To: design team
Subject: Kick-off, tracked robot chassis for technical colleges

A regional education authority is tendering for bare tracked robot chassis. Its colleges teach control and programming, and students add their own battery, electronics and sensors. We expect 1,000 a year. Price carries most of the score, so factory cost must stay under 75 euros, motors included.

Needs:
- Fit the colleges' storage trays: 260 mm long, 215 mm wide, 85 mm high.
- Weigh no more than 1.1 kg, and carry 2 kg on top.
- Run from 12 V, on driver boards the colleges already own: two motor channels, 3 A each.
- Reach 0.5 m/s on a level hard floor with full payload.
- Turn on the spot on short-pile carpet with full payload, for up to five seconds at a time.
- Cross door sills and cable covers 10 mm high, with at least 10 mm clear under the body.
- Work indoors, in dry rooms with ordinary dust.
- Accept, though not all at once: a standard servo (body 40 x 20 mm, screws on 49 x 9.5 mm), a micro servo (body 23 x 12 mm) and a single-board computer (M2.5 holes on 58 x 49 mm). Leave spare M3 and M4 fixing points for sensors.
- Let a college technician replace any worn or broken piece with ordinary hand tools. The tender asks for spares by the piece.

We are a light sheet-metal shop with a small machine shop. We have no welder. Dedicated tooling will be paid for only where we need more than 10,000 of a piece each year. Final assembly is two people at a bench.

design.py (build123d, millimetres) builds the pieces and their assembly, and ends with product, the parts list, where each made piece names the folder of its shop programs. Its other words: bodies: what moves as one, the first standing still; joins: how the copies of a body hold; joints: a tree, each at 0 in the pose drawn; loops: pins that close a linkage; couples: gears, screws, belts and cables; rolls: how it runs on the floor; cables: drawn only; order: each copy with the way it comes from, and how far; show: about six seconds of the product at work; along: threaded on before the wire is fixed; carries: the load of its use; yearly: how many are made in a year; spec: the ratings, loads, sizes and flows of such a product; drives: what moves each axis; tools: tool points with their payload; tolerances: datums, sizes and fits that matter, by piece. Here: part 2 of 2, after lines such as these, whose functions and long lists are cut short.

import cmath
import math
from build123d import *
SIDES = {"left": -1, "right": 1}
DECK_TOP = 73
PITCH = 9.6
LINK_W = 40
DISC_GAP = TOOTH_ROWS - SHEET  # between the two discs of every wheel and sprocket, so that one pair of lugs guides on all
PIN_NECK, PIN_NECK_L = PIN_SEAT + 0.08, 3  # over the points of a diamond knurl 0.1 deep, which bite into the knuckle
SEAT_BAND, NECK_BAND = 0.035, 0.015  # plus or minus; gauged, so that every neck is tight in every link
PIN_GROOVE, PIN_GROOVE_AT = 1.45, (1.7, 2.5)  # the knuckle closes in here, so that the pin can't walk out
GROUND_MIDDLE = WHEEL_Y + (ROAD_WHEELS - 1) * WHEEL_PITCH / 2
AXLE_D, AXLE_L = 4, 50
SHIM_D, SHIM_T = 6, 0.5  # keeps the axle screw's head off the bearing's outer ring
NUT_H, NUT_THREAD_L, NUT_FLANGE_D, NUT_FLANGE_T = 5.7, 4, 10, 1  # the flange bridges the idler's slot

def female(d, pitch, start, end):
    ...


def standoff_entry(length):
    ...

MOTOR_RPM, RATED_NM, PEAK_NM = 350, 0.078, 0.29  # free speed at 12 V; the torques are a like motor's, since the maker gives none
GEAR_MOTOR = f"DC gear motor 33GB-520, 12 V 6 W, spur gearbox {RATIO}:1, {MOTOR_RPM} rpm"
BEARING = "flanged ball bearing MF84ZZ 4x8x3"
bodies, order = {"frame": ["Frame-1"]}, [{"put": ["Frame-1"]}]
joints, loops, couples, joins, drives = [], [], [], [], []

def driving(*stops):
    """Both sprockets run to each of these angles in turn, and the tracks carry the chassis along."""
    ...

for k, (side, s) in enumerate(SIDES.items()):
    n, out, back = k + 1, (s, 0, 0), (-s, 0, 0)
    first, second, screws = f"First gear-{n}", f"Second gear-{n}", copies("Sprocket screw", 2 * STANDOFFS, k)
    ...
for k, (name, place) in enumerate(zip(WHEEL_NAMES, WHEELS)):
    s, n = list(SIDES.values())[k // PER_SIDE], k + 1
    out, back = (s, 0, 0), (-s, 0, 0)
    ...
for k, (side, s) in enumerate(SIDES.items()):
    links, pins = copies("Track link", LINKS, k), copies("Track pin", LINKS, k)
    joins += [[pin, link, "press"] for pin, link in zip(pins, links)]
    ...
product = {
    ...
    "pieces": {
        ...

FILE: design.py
        "Rotor": {"bought": GEAR_MOTOR, "material": "steel", "finish": "steel", "grams": 14},
        "Commutator core": {"bought": GEAR_MOTOR, "material": "bakelite", "finish": "black plastic", "grams": 0.1},
        "Winding": {"bought": GEAR_MOTOR, "material": "copper", "finish": "copper", "grams": 9},
        "Bearing inner ring": {"bought": BEARING, "material": "bearing steel", "finish": "steel", "grams": 0.2},
        "Bearing outer ring": {"bought": BEARING, "material": "bearing steel", "finish": "steel", "grams": 0.5},
        "Wheel standoff": standoff_entry(DISC_GAP),
        "Sprocket standoff": standoff_entry(DISC_GAP),
        # Every screw without a lock nut goes in with medium thread locker
        "Wheel screw": {"bought": "ISO4762 M3x8", "finish": "blackened steel"},
        "Sprocket screw": {"bought": "ISO4762 M3x8", "finish": "blackened steel"},
        "Motor screw": {"bought": "ISO4762 M3x6", "finish": "blackened steel"},
        "Hub screw": {"bought": "ISO4762 M4x16", "finish": "blackened steel"},
        "Set screw": {"bought": "ISO4026 M3x4", "finish": "zinc steel"},
        "Axle screw": {"bought": f"ISO4762 M4x{AXLE_L}", "finish": "blackened steel"},
        "Axle shim": {"bought": f"bearing shim {AXLE_D}x{SHIM_D}x{SHIM_T}", "material": "stainless steel", "finish": "steel", "grams": 0.06},
        # Tightened to 1 N m, which the spacer's nose bears
        "Axle nut": {"bought": f"nylon-insert flange nut M4, flange {NUT_FLANGE_D}", "material": "steel", "finish": "zinc steel", "grams": 1.4,
                     "threads": [female(AXLE_D, 0.7, (0, 0, 0), (0, 0, NUT_H))]},
    },
    "bodies": bodies,
    "joins": joins,
    "joints": joints,
    "loops": loops,
    "couples": couples,
    "drives": drives,
    "rolls": {"along": [0, 1, 0], "wheels": []},
    # The chassis is sold unwired, with no board, cell, switch, brake or encoder. Its one rail is the builder's:
    # 6 to 12 V through a switch, a 5 A fuse for the wiring and an H-bridge to each motor's two solder tabs, 0.47 A at rated load and 2 A stalled.
    # Each motor's lead takes a slow fuse of its own, T 630 mA, which carries a loaded turn and opens within 10 s of a stall.
    # Inside a motor the current runs tab, brush, segment, coils, another segment, brush, tab. The two motors take opposite polarity.
    "cables": [],
    "order": order,
    "tolerances": {"Track link": {"features": [{"at": [s * (LINK_W - PIN_NECK_L) / 2, -PITCH / 2, 0], "size": [-SEAT_BAND, SEAT_BAND]} for s in SIDES.values()]},
                   "Track pin": {"features": [{"at": [PIN_NECK / 2, 0, -z], "size": [-NECK_BAND, NECK_BAND]} for z in (PIN_GROOVE_AT[0] / 2, (PIN_GROOVE_AT[1] + PIN_NECK_L) / 2)]}},
    "tools": [{"on": "Frame-1", "at": [0, GROUND_MIDDLE, DECK_TOP], "payload_kg": 2}],
    "carries": [{"on": ["Frame-1"], "newtons": 20}],
    "show": driving(144, -144, 0),
    "spec": {"size": [193, 232, 73], "grams": 900, "volts": 12,
             "loads": [{"joint": f"{side} sprocket", "newton_metres": PEAK_NM} for side in SIDES]},
}
